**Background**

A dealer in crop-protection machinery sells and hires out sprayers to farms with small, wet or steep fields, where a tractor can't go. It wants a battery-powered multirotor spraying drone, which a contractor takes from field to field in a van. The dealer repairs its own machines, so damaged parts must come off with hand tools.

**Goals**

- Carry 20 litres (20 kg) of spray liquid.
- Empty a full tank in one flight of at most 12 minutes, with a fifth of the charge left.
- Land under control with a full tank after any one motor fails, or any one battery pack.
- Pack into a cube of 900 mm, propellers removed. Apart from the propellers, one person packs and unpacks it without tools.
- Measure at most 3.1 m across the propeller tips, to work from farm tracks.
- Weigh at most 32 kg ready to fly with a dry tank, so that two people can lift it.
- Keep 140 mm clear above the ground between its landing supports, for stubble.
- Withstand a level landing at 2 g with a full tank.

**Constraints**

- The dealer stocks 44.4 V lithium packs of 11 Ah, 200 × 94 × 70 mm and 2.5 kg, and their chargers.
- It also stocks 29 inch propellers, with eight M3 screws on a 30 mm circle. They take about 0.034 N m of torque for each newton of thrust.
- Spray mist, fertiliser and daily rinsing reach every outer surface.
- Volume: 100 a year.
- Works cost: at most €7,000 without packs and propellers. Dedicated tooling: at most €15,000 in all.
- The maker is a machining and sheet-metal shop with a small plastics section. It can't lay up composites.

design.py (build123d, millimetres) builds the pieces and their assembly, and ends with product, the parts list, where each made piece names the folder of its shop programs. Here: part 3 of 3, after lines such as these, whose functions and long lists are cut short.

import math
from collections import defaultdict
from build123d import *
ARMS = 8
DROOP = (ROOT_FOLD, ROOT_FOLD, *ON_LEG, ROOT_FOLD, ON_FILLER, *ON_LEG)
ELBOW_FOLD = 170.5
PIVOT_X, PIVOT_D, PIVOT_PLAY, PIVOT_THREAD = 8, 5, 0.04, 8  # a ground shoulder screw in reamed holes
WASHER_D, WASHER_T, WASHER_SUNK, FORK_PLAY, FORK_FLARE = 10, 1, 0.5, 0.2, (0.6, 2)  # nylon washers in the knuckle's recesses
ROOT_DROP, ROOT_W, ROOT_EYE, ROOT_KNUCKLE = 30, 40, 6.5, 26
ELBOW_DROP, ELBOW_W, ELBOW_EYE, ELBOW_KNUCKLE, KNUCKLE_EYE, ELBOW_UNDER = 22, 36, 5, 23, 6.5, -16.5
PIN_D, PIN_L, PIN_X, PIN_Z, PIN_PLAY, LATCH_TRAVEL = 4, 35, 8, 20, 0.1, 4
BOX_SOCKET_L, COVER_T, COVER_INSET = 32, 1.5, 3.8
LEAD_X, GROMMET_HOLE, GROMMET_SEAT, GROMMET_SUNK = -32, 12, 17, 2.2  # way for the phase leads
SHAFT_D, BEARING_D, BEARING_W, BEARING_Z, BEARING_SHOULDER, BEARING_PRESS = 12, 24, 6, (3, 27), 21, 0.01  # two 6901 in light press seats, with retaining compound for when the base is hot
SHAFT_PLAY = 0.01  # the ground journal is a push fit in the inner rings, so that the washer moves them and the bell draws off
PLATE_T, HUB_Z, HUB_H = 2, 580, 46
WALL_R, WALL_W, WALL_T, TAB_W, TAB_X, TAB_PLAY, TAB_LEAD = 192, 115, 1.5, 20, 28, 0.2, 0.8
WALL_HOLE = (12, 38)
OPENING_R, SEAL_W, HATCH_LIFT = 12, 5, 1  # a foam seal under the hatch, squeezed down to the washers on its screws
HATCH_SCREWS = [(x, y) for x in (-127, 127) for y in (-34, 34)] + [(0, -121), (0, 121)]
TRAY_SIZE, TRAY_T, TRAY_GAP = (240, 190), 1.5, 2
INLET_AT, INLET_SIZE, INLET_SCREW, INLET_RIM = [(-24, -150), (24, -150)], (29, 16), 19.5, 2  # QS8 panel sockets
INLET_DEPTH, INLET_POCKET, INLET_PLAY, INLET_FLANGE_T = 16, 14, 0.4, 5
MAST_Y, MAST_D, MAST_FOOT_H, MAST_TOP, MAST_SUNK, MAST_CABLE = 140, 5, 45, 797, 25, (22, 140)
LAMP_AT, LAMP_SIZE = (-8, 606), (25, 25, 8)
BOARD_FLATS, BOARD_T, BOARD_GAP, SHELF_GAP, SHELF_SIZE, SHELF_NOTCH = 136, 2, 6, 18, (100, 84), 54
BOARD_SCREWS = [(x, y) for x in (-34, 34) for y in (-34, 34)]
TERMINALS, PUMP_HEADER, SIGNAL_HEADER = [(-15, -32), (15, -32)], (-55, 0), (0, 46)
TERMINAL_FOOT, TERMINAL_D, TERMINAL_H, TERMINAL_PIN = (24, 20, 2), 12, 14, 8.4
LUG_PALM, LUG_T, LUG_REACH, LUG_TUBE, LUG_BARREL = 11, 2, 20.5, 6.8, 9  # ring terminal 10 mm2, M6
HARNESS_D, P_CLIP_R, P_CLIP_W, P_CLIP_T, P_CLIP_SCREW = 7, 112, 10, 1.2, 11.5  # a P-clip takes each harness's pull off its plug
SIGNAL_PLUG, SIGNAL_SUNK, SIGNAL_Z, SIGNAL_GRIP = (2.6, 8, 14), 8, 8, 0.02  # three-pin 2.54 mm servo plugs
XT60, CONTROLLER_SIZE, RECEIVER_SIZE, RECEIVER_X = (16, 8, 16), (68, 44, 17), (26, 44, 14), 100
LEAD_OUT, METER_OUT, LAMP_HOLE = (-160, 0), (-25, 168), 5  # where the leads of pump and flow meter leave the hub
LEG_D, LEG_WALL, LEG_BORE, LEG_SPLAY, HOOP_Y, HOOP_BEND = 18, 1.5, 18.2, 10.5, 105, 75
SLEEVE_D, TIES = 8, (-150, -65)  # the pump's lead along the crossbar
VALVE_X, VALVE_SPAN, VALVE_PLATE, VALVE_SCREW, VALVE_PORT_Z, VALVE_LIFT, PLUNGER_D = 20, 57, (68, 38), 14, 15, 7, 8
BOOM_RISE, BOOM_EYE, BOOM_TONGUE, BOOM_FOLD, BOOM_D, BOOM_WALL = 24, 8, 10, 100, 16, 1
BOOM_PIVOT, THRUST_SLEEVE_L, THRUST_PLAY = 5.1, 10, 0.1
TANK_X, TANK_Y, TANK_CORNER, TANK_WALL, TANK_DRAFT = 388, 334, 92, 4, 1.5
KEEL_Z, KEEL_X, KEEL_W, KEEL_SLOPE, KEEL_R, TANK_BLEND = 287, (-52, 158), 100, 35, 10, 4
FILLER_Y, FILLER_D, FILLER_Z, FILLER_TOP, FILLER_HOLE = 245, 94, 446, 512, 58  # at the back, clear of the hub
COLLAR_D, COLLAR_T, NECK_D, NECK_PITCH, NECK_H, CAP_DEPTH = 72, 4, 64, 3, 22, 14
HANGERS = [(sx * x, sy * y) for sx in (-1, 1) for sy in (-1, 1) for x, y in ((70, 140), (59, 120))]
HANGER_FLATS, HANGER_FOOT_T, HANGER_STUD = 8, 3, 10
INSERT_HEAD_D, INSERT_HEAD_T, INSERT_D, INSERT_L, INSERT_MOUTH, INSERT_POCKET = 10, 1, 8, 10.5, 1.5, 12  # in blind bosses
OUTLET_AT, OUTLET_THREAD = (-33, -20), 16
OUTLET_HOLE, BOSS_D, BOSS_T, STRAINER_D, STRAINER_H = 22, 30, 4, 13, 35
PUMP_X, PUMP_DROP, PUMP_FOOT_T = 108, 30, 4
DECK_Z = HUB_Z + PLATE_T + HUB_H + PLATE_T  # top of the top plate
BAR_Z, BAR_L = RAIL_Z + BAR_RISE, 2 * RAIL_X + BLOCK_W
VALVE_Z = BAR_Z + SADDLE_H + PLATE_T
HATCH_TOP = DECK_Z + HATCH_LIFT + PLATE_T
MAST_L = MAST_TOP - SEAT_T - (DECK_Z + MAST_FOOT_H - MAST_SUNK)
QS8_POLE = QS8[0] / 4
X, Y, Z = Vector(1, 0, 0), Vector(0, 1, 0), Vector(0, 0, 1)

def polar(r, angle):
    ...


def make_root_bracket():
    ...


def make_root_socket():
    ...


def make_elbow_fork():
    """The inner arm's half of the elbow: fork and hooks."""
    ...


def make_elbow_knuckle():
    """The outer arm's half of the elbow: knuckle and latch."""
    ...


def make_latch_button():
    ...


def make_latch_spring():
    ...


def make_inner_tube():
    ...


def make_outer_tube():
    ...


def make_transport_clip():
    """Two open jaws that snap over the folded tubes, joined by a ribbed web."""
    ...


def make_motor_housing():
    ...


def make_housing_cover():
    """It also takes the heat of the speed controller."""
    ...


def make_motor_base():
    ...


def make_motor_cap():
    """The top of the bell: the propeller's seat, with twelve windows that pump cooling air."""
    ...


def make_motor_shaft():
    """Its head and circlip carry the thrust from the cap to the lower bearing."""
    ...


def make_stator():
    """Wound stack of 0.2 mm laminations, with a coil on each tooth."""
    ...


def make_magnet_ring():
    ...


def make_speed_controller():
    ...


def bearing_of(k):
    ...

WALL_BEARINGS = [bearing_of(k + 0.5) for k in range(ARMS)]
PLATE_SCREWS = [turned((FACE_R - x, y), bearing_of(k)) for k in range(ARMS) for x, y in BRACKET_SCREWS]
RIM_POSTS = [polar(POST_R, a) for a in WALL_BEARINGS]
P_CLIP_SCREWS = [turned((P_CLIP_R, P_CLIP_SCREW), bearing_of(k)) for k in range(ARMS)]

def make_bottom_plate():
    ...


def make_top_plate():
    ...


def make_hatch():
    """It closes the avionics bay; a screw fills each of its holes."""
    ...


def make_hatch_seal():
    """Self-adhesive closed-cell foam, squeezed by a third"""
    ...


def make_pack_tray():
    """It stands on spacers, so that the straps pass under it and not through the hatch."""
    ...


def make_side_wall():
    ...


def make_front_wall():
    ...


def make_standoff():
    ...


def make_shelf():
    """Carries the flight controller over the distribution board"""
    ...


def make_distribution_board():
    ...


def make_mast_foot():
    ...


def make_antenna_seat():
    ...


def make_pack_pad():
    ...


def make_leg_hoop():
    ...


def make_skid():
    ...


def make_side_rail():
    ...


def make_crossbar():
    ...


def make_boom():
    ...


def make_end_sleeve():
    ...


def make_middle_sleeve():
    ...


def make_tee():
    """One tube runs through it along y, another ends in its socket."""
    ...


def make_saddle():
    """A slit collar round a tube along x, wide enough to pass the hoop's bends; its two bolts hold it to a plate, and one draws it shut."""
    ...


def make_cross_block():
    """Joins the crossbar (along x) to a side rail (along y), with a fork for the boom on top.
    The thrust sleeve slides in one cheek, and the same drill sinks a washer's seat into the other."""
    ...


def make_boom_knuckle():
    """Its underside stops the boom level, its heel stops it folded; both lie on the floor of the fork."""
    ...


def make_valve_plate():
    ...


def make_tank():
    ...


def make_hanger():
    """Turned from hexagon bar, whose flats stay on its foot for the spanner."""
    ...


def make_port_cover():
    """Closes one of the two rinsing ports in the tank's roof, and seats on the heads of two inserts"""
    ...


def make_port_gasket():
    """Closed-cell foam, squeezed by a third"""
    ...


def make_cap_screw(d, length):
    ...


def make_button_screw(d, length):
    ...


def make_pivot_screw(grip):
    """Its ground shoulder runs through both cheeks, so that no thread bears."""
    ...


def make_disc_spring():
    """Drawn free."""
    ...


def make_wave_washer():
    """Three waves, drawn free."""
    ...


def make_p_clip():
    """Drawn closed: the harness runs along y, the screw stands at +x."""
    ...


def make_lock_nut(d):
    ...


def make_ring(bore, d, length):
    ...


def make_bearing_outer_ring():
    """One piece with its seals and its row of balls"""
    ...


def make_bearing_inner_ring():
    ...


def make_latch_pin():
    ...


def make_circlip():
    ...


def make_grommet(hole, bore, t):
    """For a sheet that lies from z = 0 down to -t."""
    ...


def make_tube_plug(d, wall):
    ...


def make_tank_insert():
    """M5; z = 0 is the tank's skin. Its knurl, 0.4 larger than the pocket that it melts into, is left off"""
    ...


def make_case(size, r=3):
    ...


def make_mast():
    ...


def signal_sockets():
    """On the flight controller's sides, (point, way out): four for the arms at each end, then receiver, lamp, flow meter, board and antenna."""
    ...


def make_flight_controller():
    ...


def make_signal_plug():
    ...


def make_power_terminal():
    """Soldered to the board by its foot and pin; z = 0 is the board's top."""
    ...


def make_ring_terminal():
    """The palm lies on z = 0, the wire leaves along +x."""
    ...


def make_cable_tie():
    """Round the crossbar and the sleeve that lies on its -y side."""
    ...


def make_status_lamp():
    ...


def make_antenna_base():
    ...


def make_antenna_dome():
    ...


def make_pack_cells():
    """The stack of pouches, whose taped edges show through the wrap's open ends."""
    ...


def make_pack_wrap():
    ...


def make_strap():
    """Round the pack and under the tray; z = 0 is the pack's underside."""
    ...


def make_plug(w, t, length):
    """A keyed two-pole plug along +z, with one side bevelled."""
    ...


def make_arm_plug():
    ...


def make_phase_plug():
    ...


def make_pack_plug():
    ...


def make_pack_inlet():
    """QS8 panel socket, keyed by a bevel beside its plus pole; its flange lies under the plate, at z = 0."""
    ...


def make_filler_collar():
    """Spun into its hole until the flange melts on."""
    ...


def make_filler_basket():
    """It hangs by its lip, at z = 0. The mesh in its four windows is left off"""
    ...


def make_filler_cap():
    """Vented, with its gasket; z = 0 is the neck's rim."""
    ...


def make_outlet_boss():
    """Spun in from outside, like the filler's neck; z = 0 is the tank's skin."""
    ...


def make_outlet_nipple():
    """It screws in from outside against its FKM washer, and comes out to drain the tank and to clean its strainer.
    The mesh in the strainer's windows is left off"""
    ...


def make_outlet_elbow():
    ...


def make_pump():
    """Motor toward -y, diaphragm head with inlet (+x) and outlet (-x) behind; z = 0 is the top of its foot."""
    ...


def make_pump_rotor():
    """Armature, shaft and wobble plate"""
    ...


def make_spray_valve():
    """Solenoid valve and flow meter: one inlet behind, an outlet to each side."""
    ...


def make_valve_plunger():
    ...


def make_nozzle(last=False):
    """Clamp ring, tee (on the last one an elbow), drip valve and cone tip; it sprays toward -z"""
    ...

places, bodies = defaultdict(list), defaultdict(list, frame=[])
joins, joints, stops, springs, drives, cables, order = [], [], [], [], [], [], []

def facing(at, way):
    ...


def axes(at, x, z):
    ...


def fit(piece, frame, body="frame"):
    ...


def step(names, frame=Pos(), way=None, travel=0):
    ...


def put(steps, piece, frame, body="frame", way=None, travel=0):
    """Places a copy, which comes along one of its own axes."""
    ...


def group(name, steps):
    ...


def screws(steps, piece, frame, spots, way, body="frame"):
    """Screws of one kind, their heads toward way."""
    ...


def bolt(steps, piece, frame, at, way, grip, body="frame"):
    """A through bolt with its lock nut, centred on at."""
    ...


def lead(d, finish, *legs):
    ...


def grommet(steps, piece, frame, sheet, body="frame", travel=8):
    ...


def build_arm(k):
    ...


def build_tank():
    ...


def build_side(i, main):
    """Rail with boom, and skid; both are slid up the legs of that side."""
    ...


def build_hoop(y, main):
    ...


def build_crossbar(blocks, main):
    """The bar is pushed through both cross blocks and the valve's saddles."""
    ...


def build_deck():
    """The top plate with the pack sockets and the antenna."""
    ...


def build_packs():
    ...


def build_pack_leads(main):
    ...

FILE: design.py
def build_all():
    main, floor = [], HUB_Z + PLATE_T
    plate = put(main, "Bottom plate", Pos(0, 0, HUB_Z))
    for at in (LEAD_OUT, METER_OUT):
        grommet(main, "Plate grommet", facing((*at, HUB_Z), -Z), plate)
    main.append(step([fit("Standoff", Pos(x, y, floor)) for x, y in RIM_POSTS + HATCH_SCREWS], Pos(), Z, 10))
    screws(main, "Screw M3x8", Pos(), [(x, y, HUB_Z) for x, y in RIM_POSTS + HATCH_SCREWS], -Z)

    board_top, sockets = floor + BOARD_GAP + BOARD_T, []
    main.append(step([fit("Board spacer", Pos(x, y, floor)) for x, y in BOARD_SCREWS], Pos(), Z, 10))
    screws(main, "Screw M3x16", Pos(), [(x, y, HUB_Z) for x, y in BOARD_SCREWS], -Z)  # the spacers lock them as studs: the board comes out through the hatch
    board = put(sockets, "Distribution board", Pos(0, 0, floor + BOARD_GAP))
    edges = [Rot(0, 0, bearing_of(k)) * axes((BOARD_FLATS / 2, 0, board_top + XT60[1] / 2), Y, X) for k in range(ARMS)]
    joins.extend([put(sockets, "Arm socket", edge * Pos(0, 0, -XT60[2]), way=Y, travel=10), board, "solder"] for edge in edges)
    joins.extend([put(sockets, "Power terminal", Pos(x, y, board_top), way=Z, travel=10), board, "solder"] for x, y in TERMINALS)
    main.append(step(group("board", sockets), Pos(), Z, 60))
    main.append(step([fit("Shelf post", Pos(x, y, board_top)) for x, y in BOARD_SCREWS], Pos(), Z, 10))

    for k, edge in enumerate(edges):
        main.append(step(build_arm(k), Pos(), Z, 560))
        joins.append([put(main, "Arm plug", edge, way=Z, travel=8), f"Arm socket-{k + 1}", "press"])  # plugged in, and held by its sprung contacts
        put(main, "P-clip", Rot(0, 0, bearing_of(k)) * axes((P_CLIP_R, 0, floor), Y, Z), way=Z, travel=10)
        bolt(main, "Bolt M4x12", Pos(), (*P_CLIP_SCREWS[k], HUB_Z + PLATE_T / 2 + P_CLIP_T), -Z, PLATE_T + 2 * P_CLIP_T)
    screws(main, "Screw M3x8", Pos(), [(x, y, HUB_Z) for x, y in PLATE_SCREWS], -Z)

    for y in (-HOOP_Y, HOOP_Y):
        build_hoop(y, main)
    main.append(step(build_tank(), Pos(), -Z, 600))
    screws(main, "Screw M3x8", Pos(), [(x, y, floor) for x, y in HANGERS], Z)
    build_crossbar([build_side(i, main) for i in range(2)], main)

    shelf_top = board_top + SHELF_GAP + COVER_T
    shelf = put(main, "Shelf", Pos(0, 0, shelf_top - COVER_T), way=Z, travel=60)
    screws(main, "Screw M3x8", Pos(), [(x, y, shelf_top) for x, y in BOARD_SCREWS], Z)
    # Flight controller, receiver and status lamp sit on foam tape
    joins.append([controller := put(main, "Flight controller", Pos(0, 0, shelf_top), way=Z, travel=60), shelf, "glue"])
    for at, way in signal_sockets():  # plugged in, and held by their sprung contacts
        at_plug = Pos(0, 0, shelf_top) * axes(Vector(at) - way * SIGNAL_SUNK, Z.cross(way), way)
        joins.append([put(main, "Signal plug", at_plug, way=Z, travel=SIGNAL_SUNK + 2), controller, "press"])
    joins.append([put(main, "Receiver", Pos(RECEIVER_X, 0, floor), way=Z, travel=80), plate, "glue"])
    walls = [fit("Front wall" if a == -90 else "Side wall", Rot(0, 0, a) * axes((WALL_R, 0, floor), Y, X)) for a in WALL_BEARINGS]
    main.append(step(walls, Pos(), Z, 80))
    grommet(main, "Wall grommet", axes((WALL_HOLE[0], -WALL_R - WALL_T, floor + WALL_HOLE[1]), X, -Y), walls[0], travel=60)
    main.append(step(build_deck(), Pos(), Z, 50))
    screws(main, "Screw M3x8", Pos(), [(x, y, DECK_Z) for x, y in PLATE_SCREWS + RIM_POSTS], Z)
    joins.append([put(main, "Status lamp", axes((LAMP_AT[0], -WALL_R - WALL_T, LAMP_AT[1]), X + Z, -Y), way=Z, travel=10), walls[0], "glue"])
    for x, y in TERMINALS:  # the sockets' leads come with the deck; their lugs are screwed down through the hatch, back to back
        for way in (-Z, Z):
            main.append(step(fit("Ring terminal", axes((x, y, board_top + TERMINAL_H + LUG_T), -Y, way)), Pos(), Z, 40))
        screws(main, "Screw M6x12", Pos(), [(x, y, board_top + TERMINAL_H + 2 * LUG_T)], Z)
    main.append(step([fit("Hatch washer", Pos(x, y, DECK_Z)) for x, y in HATCH_SCREWS], Pos(), Z, 10))
    main.append(step(build_packs(), Pos(), Z, 40))
    for x, y in HATCH_SCREWS:
        screws(main, "Screw M3x10", Pos(), [(x, y, HATCH_TOP)], Z)
    build_pack_leads(main)
    order.extend(main)
    return board_top, shelf_top

def build_wiring(board_top, shelf_top):
    under, floor = DECK_Z - PLATE_T - INLET_DEPTH, HUB_Z + PLATE_T
    for upper, (x, y) in zip((1, -1), INLET_AT):
        for s, colour, (post_x, post_y) in zip((-1, 1), ("#e0432c plastic", "black rubber"), TERMINALS):
            lug = (post_x, post_y - LUG_REACH, board_top + TERMINAL_H + LUG_T + upper * LUG_TUBE / 2)
            lead(6, colour, ((x + s * QS8_POLE, y, under), -Z), ((x + s * QS8_POLE, y + 22, under - 20 + 2 * upper), (0, 1, 0.1 + 0.1 * upper)), (lug, Y))
    *to_arms, to_receiver, to_lamp, to_meter, to_board, to_antenna = [(Vector(at) + Z * shelf_top + way * (SIGNAL_PLUG[2] - SIGNAL_SUNK), -way) for at, way in signal_sockets()]
    for k, (plug, way) in enumerate(to_arms):
        c, s = polar(1, bearing_of(k))
        sleeve = Vector(*polar(P_CLIP_R - P_CLIP_W / 2, bearing_of(k)), floor + P_CLIP_T + HARNESS_D / 2)  # the signal pair leaves it at the P-clip
        lead(2, "white plastic", (sleeve, (-c, -s, 0.8)), ((math.copysign(62, c), 42 * s, plug.Z), (plug.X - sleeve.X, plug.Y - sleeve.Y, 0)), (plug, way))
    lead(2, "white plastic", ((RECEIVER_X - RECEIVER_SIZE[0] / 2, 0, board_top + 2), -X), ((60, 0, shelf_top + SIGNAL_Z), -X), to_receiver)
    aerial = (METER_OUT[0] + 3, METER_OUT[1])  # it hangs out under the metal hub
    lead(1.5, "grey plastic", ((RECEIVER_X, RECEIVER_SIZE[1] / 2, floor + 7), Y), ((80, 75, shelf_top + 2), (-1, 1, 0)), ((5, 150, shelf_top), (-1, 0.7, -0.2)), ((*aerial, HUB_Z + 8), -Z), ((*aerial, HUB_Z - 6), -Z), ((aerial[0] + 12, aerial[1] - 8, HUB_Z - 36), (0.4, -0.2, -1)))
    lead(3, "white plastic", ((*SIGNAL_HEADER, board_top + 7), Z), ((*SIGNAL_HEADER, shelf_top - 3), Z), to_board)
    lead(3, "black rubber", ((0, MAST_Y - 27.5, MAST_TOP + 5), -Y), ((0, MAST_Y - 37, MAST_TOP - 6), -Z), ((-2, MAST_Y - 9, MAST_TOP - 32), (0.1, 0.3, -1)), ((5, MAST_Y - 2, MAST_TOP - 70), -Z), ((10, MAST_Y, 700), (0.15, 0, -1)),
         ((*MAST_CABLE, DECK_Z + 8), -Z), ((*MAST_CABLE, DECK_Z - 4), -Z), ((MAST_CABLE[0], MAST_Y - 20, shelf_top + 6), -Y), to_antenna)
    hole_z = HUB_Z + PLATE_T + WALL_HOLE[1]
    lead(2.5, "black rubber", ((LAMP_AT[0] + 8.8, -WALL_R - 7, LAMP_AT[1] + 8.8), (1, -0.3, 0.6)), ((WALL_HOLE[0], -WALL_R - 2, hole_z), Y), ((WALL_HOLE[0], -WALL_R + 8, hole_z), Y), ((6, -160, hole_z), Y), ((6, -110, hole_z), Y), to_lamp)

    # Pump and valve leads share a sleeve down the left legs
    lead(6, "black rubber", ((*PUMP_HEADER, board_top + 10), Z), ((-75, 0, board_top + 28), -X), ((-130, 0, board_top + 18), (-1, 0, -0.2)), ((*LEAD_OUT, HUB_Z + 2), -Z), ((LEAD_OUT[0] - 14, -8, 556), (-1, -0.6, -0.8)))
    lead(16, "black fabric", ((LEAD_OUT[0] - 14, -8, 556), (-1, -1, -0.5)), ((-210, -62, 490), (-0.1, -0.2, -1)), ((-224, -76, 340), (-0.15, 0, -1)), ((-243, -66, 254), (0, 0.1, -1)), ((-196, -25, 196), (1, 0.25, 0)))
    pump_axis = KEEL_Z - INSERT_HEAD_T - PUMP_DROP
    beside_bar = (-(LEG_D + SLEEVE_D) / 2, BAR_Z)
    lead(SLEEVE_D, "black fabric", ((-196, -25, 196), (1, 0.25, 0)), ((TIES[0] - 5, *beside_bar), X), ((TIES[1] + 10, *beside_bar), X))
    lead(6, "black rubber", ((TIES[1] + 10, *beside_bar), X), ((-10, -24, 193), X), ((50, -26, 193), (1, -0.2, 0)), ((85, -50, 201), (1, -0.8, 0.7)), ((PUMP_X - 4, -76, 235), Z), ((PUMP_X, -52, pump_axis - 2), Y))
    lead(4, "black rubber", ((TIES[1] + 10, *beside_bar), (1, -0.2, 0.3)), ((-18, -32, 215), (1, -0.3, 0.6)), ((VALVE_X - 8, -18, VALVE_Z + 16), (0.3, 1, 0)))
    lead(4, "black rubber", ((VALVE_X - 12, 18, VALVE_Z + 5), (-0.3, 1, 0)), ((-10, 48, 212), (-0.2, 1, 0)), ((-8, 82, 222), (0.3, 1, 0.4)), ((14, 135, 258), (0.1, 1, 1)), ((4, 176, 335), (-0.4, 0.1, 1)), ((-60, 180, 440), Z),
         ((-56, 180, 525), (0.3, -0.1, 1)), ((*METER_OUT, HUB_Z - 6), Z), ((*METER_OUT, HUB_Z + 8), Z), ((-22, 145, shelf_top + 4), -Y), to_meter)

    # Bought polyurethane hoses, 12 x 9 and 8 x 6, from tank to pump to valve; these and the booms' hoses are drawn as cables
    lead(12, "clear", ((OUTLET_AT[0], OUTLET_AT[1] + 28, KEEL_Z - 28), Y), ((50, 122, 262), (1, 0.3, 0)), ((162, 134, 262), X), ((200, 97, 259), -Y), ((163, 60, pump_axis), -X), ((PUMP_X + 40, 60, pump_axis), -X))
    lead(8, "clear", ((PUMP_X - 40, 60, pump_axis), -X), ((32, 57, 236), (-0.9, -0.7, -1)), ((VALVE_X, 28, VALVE_Z + VALVE_PORT_Z), -Y))


def copies(piece, shape):
    return [place * shape for place in places[piece]]


def made(folder, material="aluminium 6061-T6", finish="#1b1b1e anodised aluminium", **more):
    return {"folder": folder, "material": material, "finish": finish, **more}


def thread(male, d, pitch, start, end):
    return {"male": male, "d": d, "pitch": pitch, "from": list(start), "to": list(end)}


def unit(name, material, finish, grams, **more):
    return {"bought": name, "material": material, "finish": finish, "grams": grams, **more}


if __name__ == "__main__":
    build_wiring(*build_all())
    assembly = Compound(children=[
        *copies("Bottom plate", make_bottom_plate()),  # Bottom plate
        *copies("Top plate", make_top_plate()),  # Top plate
        *copies("Hatch", make_hatch()),  # Hatch
        *copies("Hatch seal", make_hatch_seal()),  # Hatch seal
        *copies("Pack tray", make_pack_tray()),  # Pack tray
        *copies("Side wall", make_side_wall()),  # Side wall
        *copies("Front wall", make_front_wall()),  # Front wall
        *copies("Standoff", make_standoff()),  # Standoff
        *copies("Shelf", make_shelf()),  # Shelf
        *copies("Distribution board", make_distribution_board()),  # Distribution board
        *copies("Root bracket", make_root_bracket()),  # Root bracket
        *copies("Root socket", make_root_socket()),  # Root socket
        *copies("Elbow fork", make_elbow_fork()),  # Elbow fork
        *copies("Elbow knuckle", make_elbow_knuckle()),  # Elbow knuckle
        *copies("Latch button", make_latch_button()),  # Latch button
        *copies("Latch spring", make_latch_spring()),  # Latch spring
        *copies("Inner tube", make_inner_tube()),  # Inner tube
        *copies("Outer tube", make_outer_tube()),  # Outer tube
        *copies("Transport clip", make_transport_clip()),  # Transport clip
        *copies("Motor housing", make_motor_housing()),  # Motor housing
        *copies("Housing cover", make_housing_cover()),  # Housing cover
        *copies("Motor base", make_motor_base()),  # Motor base
        *copies("Motor cap", make_motor_cap()),  # Motor cap
        *copies("Motor shaft", make_motor_shaft()),  # Motor shaft
        *copies("Mast foot", make_mast_foot()),  # Mast foot
        *copies("Mast", make_mast()),  # Mast
        *copies("Antenna seat", make_antenna_seat()),  # Antenna seat
        *copies("Pack pad", make_pack_pad()),  # Pack pad
        *copies("Leg hoop", make_leg_hoop()),  # Leg hoop
        *copies("Saddle", make_saddle()),  # Saddle
        *copies("Tee", make_tee()),  # Tee
        *copies("Skid", make_skid()),  # Skid
        *copies("End sleeve", make_end_sleeve()),  # End sleeve
        *copies("Middle sleeve", make_middle_sleeve()),  # Middle sleeve
        *copies("Side rail", make_side_rail()),  # Side rail
        *copies("Cross block", make_cross_block()),  # Cross block
        *copies("Crossbar", make_crossbar()),  # Crossbar
        *copies("Boom knuckle", make_boom_knuckle()),  # Boom knuckle
        *copies("Boom", make_boom()),  # Boom
        *copies("Valve plate", make_valve_plate()),  # Valve plate
        *copies("Tank", make_tank()),  # Tank
        *copies("Hanger", make_hanger()),  # Hanger
        *copies("Port cover", make_port_cover()),  # Port cover
        *copies("Port gasket", make_port_gasket()),  # Port gasket
        *copies("Stator", make_stator()),  # Stator
        *copies("Magnet ring", make_magnet_ring()),  # Magnet ring
        *copies("Bearing outer ring", make_bearing_outer_ring()),  # Bearing outer ring
        *copies("Bearing inner ring", make_bearing_inner_ring()),  # Bearing inner ring
        *copies("Circlip", make_circlip()),  # Circlip
        *copies("Wave washer", make_wave_washer()),  # Wave washer
        *copies("Speed controller", make_speed_controller()),  # Speed controller
        *copies("Phase plug", make_phase_plug()),  # Phase plug
        *copies("Flight controller", make_flight_controller()),  # Flight controller
        *copies("Signal plug", make_signal_plug()),  # Signal plug
        *copies("Receiver", make_case(RECEIVER_SIZE)),  # Receiver
        *copies("Status lamp", make_status_lamp()),  # Status lamp
        *copies("Antenna base", make_antenna_base()),  # Antenna base
        *copies("Antenna dome", make_antenna_dome()),  # Antenna dome
        *copies("Pack wrap", make_pack_wrap()),  # Pack wrap
        *copies("Pack cells", make_pack_cells()),  # Pack cells
        *copies("Strap", make_strap()),  # Strap
        *copies("Pack plug", make_pack_plug()),  # Pack plug
        *copies("Balance plug", make_plug(18, 5, 12)),  # Balance plug
        *copies("Pack inlet", make_pack_inlet()),  # Pack inlet
        *copies("Arm socket", make_plug(*XT60)),  # Arm socket
        *copies("Arm plug", make_arm_plug()),  # Arm plug
        *copies("Filler collar", make_filler_collar()),  # Filler collar
        *copies("Filler basket", make_filler_basket()),  # Filler basket
        *copies("Filler cap", make_filler_cap()),  # Filler cap
        *copies("Outlet nipple", make_outlet_nipple()),  # Outlet nipple
        *copies("Outlet boss", make_outlet_boss()),  # Outlet boss
        *copies("Outlet elbow", make_outlet_elbow()),  # Outlet elbow
        *copies("Pump", make_pump()),  # Pump
        *copies("Pump rotor", make_pump_rotor()),  # Pump rotor
        *copies("Spray valve", make_spray_valve()),  # Spray valve
        *copies("Valve plunger", make_valve_plunger()),  # Valve plunger
        *copies("Plate grommet", make_grommet(GROMMET_HOLE, 8, PLATE_T)),  # Plate grommet
        *copies("Wall grommet", make_grommet(LAMP_HOLE, 3, WALL_T)),  # Wall grommet
        *copies("Leg tube plug", make_tube_plug(LEG_D, LEG_WALL)),  # Leg tube plug
        *copies("Boom plug", make_tube_plug(BOOM_D, BOOM_WALL)),  # Boom plug
        *copies("Nozzle", make_nozzle()),  # Nozzle
        *copies("End nozzle", make_nozzle(last=True)),  # End nozzle
        *copies("Power terminal", make_power_terminal()),  # Power terminal
        *copies("Ring terminal", make_ring_terminal()),  # Ring terminal
        *copies("P-clip", make_p_clip()),  # P-clip
        *copies("Cable tie", make_cable_tie()),  # Cable tie
        *copies("Tank insert", make_tank_insert()),  # Tank insert
        *copies("Tray spacer", make_ring(3.2, 6, TRAY_GAP)),  # Tray spacer
        *copies("Hatch washer", make_ring(3.2, 6, HATCH_LIFT)),  # Hatch washer
        *copies("Board spacer", make_ring(3, 6, BOARD_GAP)),  # Board spacer
        *copies("Shelf post", make_ring(3, 6, SHELF_GAP)),  # Shelf post
        *copies("Latch pin", make_latch_pin()),  # Latch pin
        *copies("Pivot washer", make_ring(5.3, WASHER_D, WASHER_T)),  # Pivot washer
        *copies("Pivot screw 5x40", make_pivot_screw(ROOT_W)),  # Pivot screw 5x40
        *copies("Pivot screw 5x36", make_pivot_screw(ELBOW_W)),  # Pivot screw 5x36
        *copies("Washer M4", make_ring(4.3, 9, 0.8)),  # Washer M4
        *copies("Thrust sleeve", make_ring(5.3, WASHER_D, THRUST_SLEEVE_L)),  # Thrust sleeve
        *copies("Disc spring", make_disc_spring()),  # Disc spring
        *copies("Pivot bolt M5x40", make_cap_screw(5, 40)),  # Pivot bolt M5x40
        *copies("Lock nut M5", make_lock_nut(5)),  # Lock nut M5
        *copies("Bolt M3x40", make_cap_screw(3, 40)),  # Bolt M3x40
        *copies("Bolt M3x30", make_button_screw(3, 30)),  # Bolt M3x30
        *copies("Bolt M3x22", make_button_screw(3, 22)),  # Bolt M3x22
        *copies("Bolt M3x12", make_button_screw(3, 12)),  # Bolt M3x12
        *copies("Bolt M4x35", make_cap_screw(4, 35)),  # Bolt M4x35
        *copies("Bolt M4x12", make_button_screw(4, 12)),  # Bolt M4x12
        *copies("Lock nut M4", make_lock_nut(4)),  # Lock nut M4
        *copies("Lock nut M3", make_lock_nut(3)),  # Lock nut M3
        *copies("Screw M3x6", make_button_screw(3, 6)),  # Screw M3x6
        *copies("Screw M3x8", make_cap_screw(3, 8)),  # Screw M3x8
        *copies("Screw M3x10", make_cap_screw(3, 10)),  # Screw M3x10
        *copies("Screw M3x16", make_cap_screw(3, 16)),  # Screw M3x16
        *copies("Screw M4x10", make_button_screw(4, 10)),  # Screw M4x10
        *copies("Screw M5x12", make_button_screw(5, 12)),  # Screw M5x12
        *copies("Screw M6x12", make_button_screw(6, 12)),  # Screw M6x12
    ])

    CARBON, RED, BRIGHT = "#2b2b2f anodised aluminium", "#a01c24 anodised aluminium", "stainless steel"
    MOTOR_KIT = "frameless brushless outrunner motor 8318, 120 rpm/V, 44.4 V 60 A, 36 slots 40 magnets"
    PACK, PUMP = "lithium polymer pack 12S 44.4 V 11 Ah 25C with balance lead", "diaphragm pump with motor and bypass 48 V 60 W, 3.5 L/min, 5 bar, push-in ports 12 and 8 mm, slotted foot"
    ANTENNA = "satellite antenna with compass 5 V 0.3 W"
    VALVE, BLACK_A2 = "solenoid valve with flow meter 48 V 5 W, 8 mm push-in ports", {"material": "stainless steel 304", "finish": "blackened stainless steel"}
    pieces = {
        "Bottom plate": made("bottom_plate", finish=CARBON),
        "Top plate": made("top_plate", finish=CARBON),
        "Hatch": made("hatch", finish=CARBON),
        "Pack tray": made("pack_tray", finish=CARBON),
        "Side wall": made("side_wall", finish=CARBON),
        "Front wall": made("front_wall", finish=CARBON),
        "Shelf": made("shelf", finish=CARBON),
        "Inner tube": made("inner_tube", finish=CARBON),
        "Outer tube": made("outer_tube", finish=CARBON),
        **{name: made(name.lower().replace(" ", "_")) for name in (
            "Root bracket", "Root socket", "Elbow fork", "Elbow knuckle", "Motor housing", "Housing cover", "Motor base", "Motor cap", "Mast foot", "Antenna seat", "Port cover",
            "Leg hoop", "Saddle", "Tee", "Skid", "Side rail", "Cross block", "Crossbar", "Boom knuckle", "Boom", "Valve plate")},
        "Standoff": made("standoff", finish=RED),
        "Hanger": made("hanger", finish=RED, threads=[thread(True, 5, 0.8, (0, 0, 0), (0, 0, -HANGER_STUD))]),
        "Latch button": made("latch_button", "stainless steel 303", BRIGHT),
        "Latch spring": made("latch_spring", "stainless steel 304", BRIGHT),
        "Motor shaft": made("motor_shaft", "stainless steel 420", "blackened steel"),
        "Transport clip": made("transport_clip", "PETG", "white plastic", flexible=True),
        "Tank": made("tank", "HDPE", "#e6e4e0 plastic"),
        "Port gasket": made("port_gasket", "foam", "#222224 foam"),
        "Hatch seal": made("hatch_seal", "foam", "#222224 foam"),
        "Pack pad": made("pack_pad", "foam", "#1c2440 foam"),
        "End sleeve": made("end_sleeve", "foam", "#333336 foam"),
        "Middle sleeve": made("middle_sleeve", "foam", "#333336 foam"),
        "Distribution board": made("distribution_board", "FR4", "green plastic"),
        "Stator": unit(MOTOR_KIT, "copper", "copper", 290),
        "Magnet ring": unit(MOTOR_KIT, "steel", "#18181b paint", 150),
        "Bearing outer ring": {"bought": "BEARING 6901"},
        "Bearing inner ring": {"bought": "BEARING 6901"},
        "Circlip": unit("shaft circlip DIN 471 12 x 1, groove 11.5 x 1.1", "spring steel", "blackened spring steel", 0.5),
        "Wave washer": unit("wave spring washer 12.2 x 15.5 x 0.2, free 1.3, 25 N at 0.8", "stainless spring steel 301", BRIGHT, 0.1, flexible=True),
        "Speed controller": unit("potted brushless speed controller 60 V (14S) 80 A, limited to 60 A, with MR60 socket", "aluminium", "#3a3d44 paint", 110),
        "Phase plug": unit("three-pole plug MR60-M, 60 A", "PA6", "#e2b21e plastic", 6),
        "Signal plug": unit("keyed signal plug, 3 to 8 poles", "PA6", "black plastic", 0.4),
        "Flight controller": unit("flight controller 5 V 2 W with gyroscopes, accelerometers and barometer", "ABS", "#55585e plastic", 60),
        "Receiver": unit("radio receiver 2.4 GHz 5 V 0.3 W", "ABS", "black plastic", 15),
        "Status lamp": unit("status lamp module 5 V 0.5 W", "PC", "#a9a9ac plastic", 12),
        "Antenna base": unit(ANTENNA, "ABS", "black plastic", 22),
        "Antenna dome": unit(ANTENNA, "ABS", "white plastic", 12),
        "Pack wrap": unit(PACK, "PVC", "#1668c4 plastic", 50),
        "Pack cells": unit(PACK, "lithium polymer", "#2c403c plastic", 2420),
        "Strap": unit("hook and loop strap 20 x 400", "fabric", "black fabric", 8),
        "Pack plug": unit("anti-spark plug QS8-S, 8 mm poles for 10 mm2, 110 A continuous, 300 A burst", "PA6", "#e2b21e plastic", 25),
        "Balance plug": unit("balance plug JST PHD, 2 x 7 poles", "PA6", "white plastic", 1),
        "Pack inlet": unit("panel socket QS8, 8 mm poles for 10 mm2, 110 A continuous, 300 A burst", "PA6", "#e2b21e plastic", 28, threads=[thread(False, 3, 0.5, (s * INLET_SCREW, 0, 0), (s * INLET_SCREW, 0, -INLET_FLANGE_T)) for s in (-1, 1)]),
        "Arm socket": unit("board socket XT60PW-F, 60 A", "PA6", "#e2b21e plastic", 5),
        "Arm plug": unit("plug XT60-M, 60 A", "PA6", "#e2b21e plastic", 4),
        "Power terminal": unit("solder-in power terminal M6, 250 A", "brass", "tin", 18, threads=[thread(False, 6, 1, (0, 0, TERMINAL_H), (0, 0, 4))]),
        "Ring terminal": unit("crimped ring terminal 10 mm2, M6", "copper", "tin", 3.6),
        "P-clip": unit("nylon P-clip for 7 mm, 10 wide, M4", "PA6", "black plastic", 0.7, flexible=True),
        "Filler basket": unit("filler strainer basket for a 52 mm neck, 30 mesh", "PP", "white plastic", 12),
        "Filler collar": unit("spin-weld tank neck M64 x 3", "HDPE", "black plastic", 26, threads=[thread(True, NECK_D, NECK_PITCH, (0, 0, NECK_H), (0, 0, NECK_H - CAP_DEPTH - 3))]),
        "Filler cap": unit("vented tank cap M64 x 3 with gasket", "PP", "black plastic", 26, threads=[thread(False, NECK_D, NECK_PITCH, (0, 0, 0), (0, 0, -CAP_DEPTH))]),
        "Outlet boss": unit("spin-weld tank boss M16 x 1.5", "HDPE", "#e6e4e0 plastic", 3, threads=[thread(False, OUTLET_THREAD, 1.5, (0, 0, -BOSS_T), (0, 0, TANK_WALL))]),
        "Outlet nipple": unit("tank outlet M16 x 1.5 with FKM washer and suction strainer, 50 mesh", "brass", "brass", 42, threads=[thread(True, OUTLET_THREAD, 1.5, (0, 0, TANK_WALL), (0, 0, -BOSS_T))]),
        "Outlet elbow": unit("push-in elbow, 14 mm stem to 12 mm tube", "acetal (POM)", "black plastic", 14),
        "Pump": unit(PUMP, "PP", "black plastic", 430),
        "Pump rotor": unit(PUMP, "steel", "steel", 170),
        "Valve plunger": unit(VALVE, "stainless steel 430", BRIGHT, 3),
        "Plate grommet": unit("rubber grommet for a 12 mm hole, 12 x 8, 2 mm panel", "rubber", "black rubber", 1, flexible=True),
        "Wall grommet": unit("rubber grommet for a 5 mm hole, 5 x 3, 1.5 mm panel", "rubber", "black rubber", 0.2, flexible=True),
        "Leg tube plug": unit("tube end plug for tube dia. 18 x 1-2", "polyethylene", "black plastic", 1.3),
        "Boom plug": unit("tube end plug for tube dia. 16 x 1-2", "polyethylene", "black plastic", 1),
        "Spray valve": unit(VALVE, "PP", "black plastic", 117, threads=[thread(False, 3, 0.5, (0, s * VALVE_SCREW, 0), (0, s * VALVE_SCREW, 7)) for s in (-1, 1)]),
        "Nozzle": unit("clamp-on spray nozzle with drip valve, 0.5 L/min, for 16 mm tube", "acetal (POM)", "black plastic", 28),
        "End nozzle": unit("clamp-on end spray nozzle with drip valve, 0.5 L/min, for 16 mm tube", "acetal (POM)", "black plastic", 26),
        "Mast": unit(f"pultruded carbon rod {MAST_D} x {MAST_L}", "carbon fibre", "black plastic", 5),
        "Cable tie": unit("cable tie 3.6 x 140, nylon, 180 N", "PA6", "black plastic", 0.6, flexible=True),
        "Tank insert": unit("flanged heat-set insert M5 x 10.5, knurled, for an 8 mm hole", "stainless steel 303", BRIGHT, 3, threads=[thread(False, 5, 0.8, (0, 0, -INSERT_MOUTH), (0, 0, -INSERT_L))]),
        "Tray spacer": unit("round spacer M3 x 2, bore 3.2, outside 6, nylon", "PA6", "black plastic", 0.05),
        "Hatch washer": unit("plastic washer M3, 3.2 x 6 x 1, nylon", "PA6", "black plastic", 0.02),
        "Board spacer": unit("aluminium round spacer M3 x 6, threaded, outside 6", "aluminium", "aluminium", 0.3, threads=[thread(False, 3, 0.5, (0, 0, 0), (0, 0, BOARD_GAP))]),
        "Shelf post": unit("round standoff M3 x 18, nylon", "PA6", "white plastic", 0.5, threads=[thread(False, 3, 0.5, (0, 0, 0), (0, 0, SHELF_GAP))]),
        "Latch pin": unit(f"hardened dowel pin {PIN_D} m6 x {PIN_L}, stainless C1, ISO 8734", "stainless steel 420", BRIGHT, 3.4),
        "Pivot washer": {"bought": "NYLON M5"},
        **{f"Lock nut {size}": {"bought": f"ISO10511 {size}", "finish": BRIGHT} for size in ("M3", "M4", "M5")},
        **{f"Pivot screw {PIVOT_D}x{w}": unit(f"ground shoulder screw {PIVOT_D} f9 x {w}, M4 x {PIVOT_THREAD}, stainless A4-80", "stainless steel 316", BRIGHT, 8.5, threads=[thread(True, 4, 0.7, (0, 0, -w), (0, 0, -w - PIVOT_THREAD))]) for w in (ROOT_W, ELBOW_W)},
        "Washer M4": {"bought": "ISO7089 M4", "finish": BRIGHT},
        "Thrust sleeve": unit("round spacer M5 x 10, plain, outside 10, stainless", "stainless steel 303", BRIGHT, 4.5),
        "Disc spring": unit("disc spring DIN 2093 A, 10 x 5.2 x 0.5, 325 N, stainless", "stainless spring steel 301", BRIGHT, 0.22, flexible=True),
        "Pivot bolt M5x40": {"bought": "ISO4762 M5x40", "finish": BRIGHT},
        **{f"Bolt {size}": {"bought": f"ISO7380 {size}", "finish": BRIGHT} for size in ("M3x30", "M3x22")},
        **{f"Bolt {size}": {"bought": f"ISO4762 {size}", "finish": BRIGHT} for size in ("M3x40", "M4x35")},
        **{f"Screw {size}": {"bought": f"ISO7380 {size}", **BLACK_A2} for size in ("M3x6", "M4x10", "M5x12", "M6x12")},
        **{f"Bolt {size}": {"bought": f"ISO7380 {size}", **BLACK_A2} for size in ("M3x12", "M4x12")},
        **{f"Screw {size}": {"bought": f"ISO4762 {size}", **BLACK_A2} for size in ("M3x8", "M3x10", "M3x16")},
    }

    def each(word, value):
        return {f"{word} {k + 1}": value[k] if isinstance(value, tuple) else value for k in range(ARMS)}

    product = {
        "name": "Folding crop-spraying octocopter, 20 L",
        "yearly": 100,
        "pieces": pieces,
        "bodies": bodies,
        "joins": joins,
        "joints": joints,
        "stops": stops,
        "springs": springs,
        "drives": drives,
        "balances": True,
        "tools": [{"on": "Tank-1", "at": [0, 0, 420], "payload_kg": 20}],
        # 44.4 V rail, 50.4 V charged: two 12S packs, charged alike, in parallel. Each has its own QS8 plug and its own pair of 10 mm2 silicone leads to the board's terminals,
        #   and either one lands the craft alone. As on all such craft, no fuse lies in the flight supply; each speed controller limits its own current.
        #   At 84% from pack to shaft, hover takes 135 A with a full tank (68 A a plug, of its 110 continuous) and 60 A with an empty one: ten minutes of spraying use 16 of the 22 Ah.
        #   Full thrust takes up to 480 A (240 A a plug, of its 300 burst), and warms the board's planes by 2 K a second: the flight controller allows it 3 s, and then keeps to 180 A.
        #   The packs have no protection board: the flight controller lands at 3.5 V a cell, and the charger balances them.
        #   Eight XT60 outlets, each by a 7 mm harness (2 x 12 AWG thin-wall and a signal pair) to a 60 V speed controller, and by an MR60 plug and three phase leads to its stator.
        #   Pump (1.4 A, pulsed to set the flow) and valve (0.1 A) each have a transistor, behind one fuse, and share a three-core sleeved lead down the left legs.
        # 5 V rail, 1 A: the board's fused converter feeds the flight controller, and through it receiver, antenna, status lamp and flow meter.
        #   The flight controller sends each speed controller its pulse, opens the valve, reads the pack voltage,
        #   and trims the pump to the ground speed by the flow meter, whose lead runs up behind the tank.
        # Motors have neither brake nor encoder. There is no stop button: the radio disarms the drives, and the packs' plugs cut them off.
        "cables": cables,
        "order": order,  # screws that have no lock nut go in with threadlocker
        "show": [
            {"move": {**each("root latch", LATCH_TRAVEL), **each("elbow latch", LATCH_TRAVEL), **each("clip", 25)}, "seconds": 0.4},
            {"move": each("root", tuple(angle - 25 * (k % 2) for k, angle in enumerate(DROOP))), "seconds": 1.2},  # every other arm is held low by hand, so that the elbows swing past
            {"move": each("elbow", ELBOW_FOLD), "seconds": 1.6},
            {"move": {**each("root", DROOP), **each("clip", 0), "boom 1": BOOM_FOLD, "boom 2": BOOM_FOLD}, "seconds": 0.9},
            {"move": {**each("root latch", 0), **each("elbow latch", 0), "valve": VALVE_LIFT}, "seconds": 0.2},
            {"move": {**each("rotor", 1800), "pump": 1800}, "seconds": 2, "steady": True},
        ],
        "carries": [{"on": ["Tank-1"], "newtons": 200}],
        "tolerances": {"Motor shaft": {"features": [{"at": [(SHAFT_D - SHAFT_PLAY) / 2, 0, sum(BEARING_Z) / 2], "size": "h6"}]}},
        "spec": {"grams": 26600, "volts": 44.4, "watts": 6000, "flows": [
            {"of": "water", "bar": 0, "in": [0, FILLER_Y, FILLER_TOP], "out": [OUTLET_AT[0], OUTLET_AT[1] + 26, KEEL_Z - 28], "bore": 8},
            {"of": "water", "bar": 3, "in": [VALVE_X, 26, VALVE_Z + VALVE_PORT_Z], "out": [VALVE_X + 24, 0, VALVE_Z + VALVE_PORT_Z], "open": {"valve": VALVE_LIFT}, "shut": {"valve": 0}, "bore": 5},
        ]},
    }
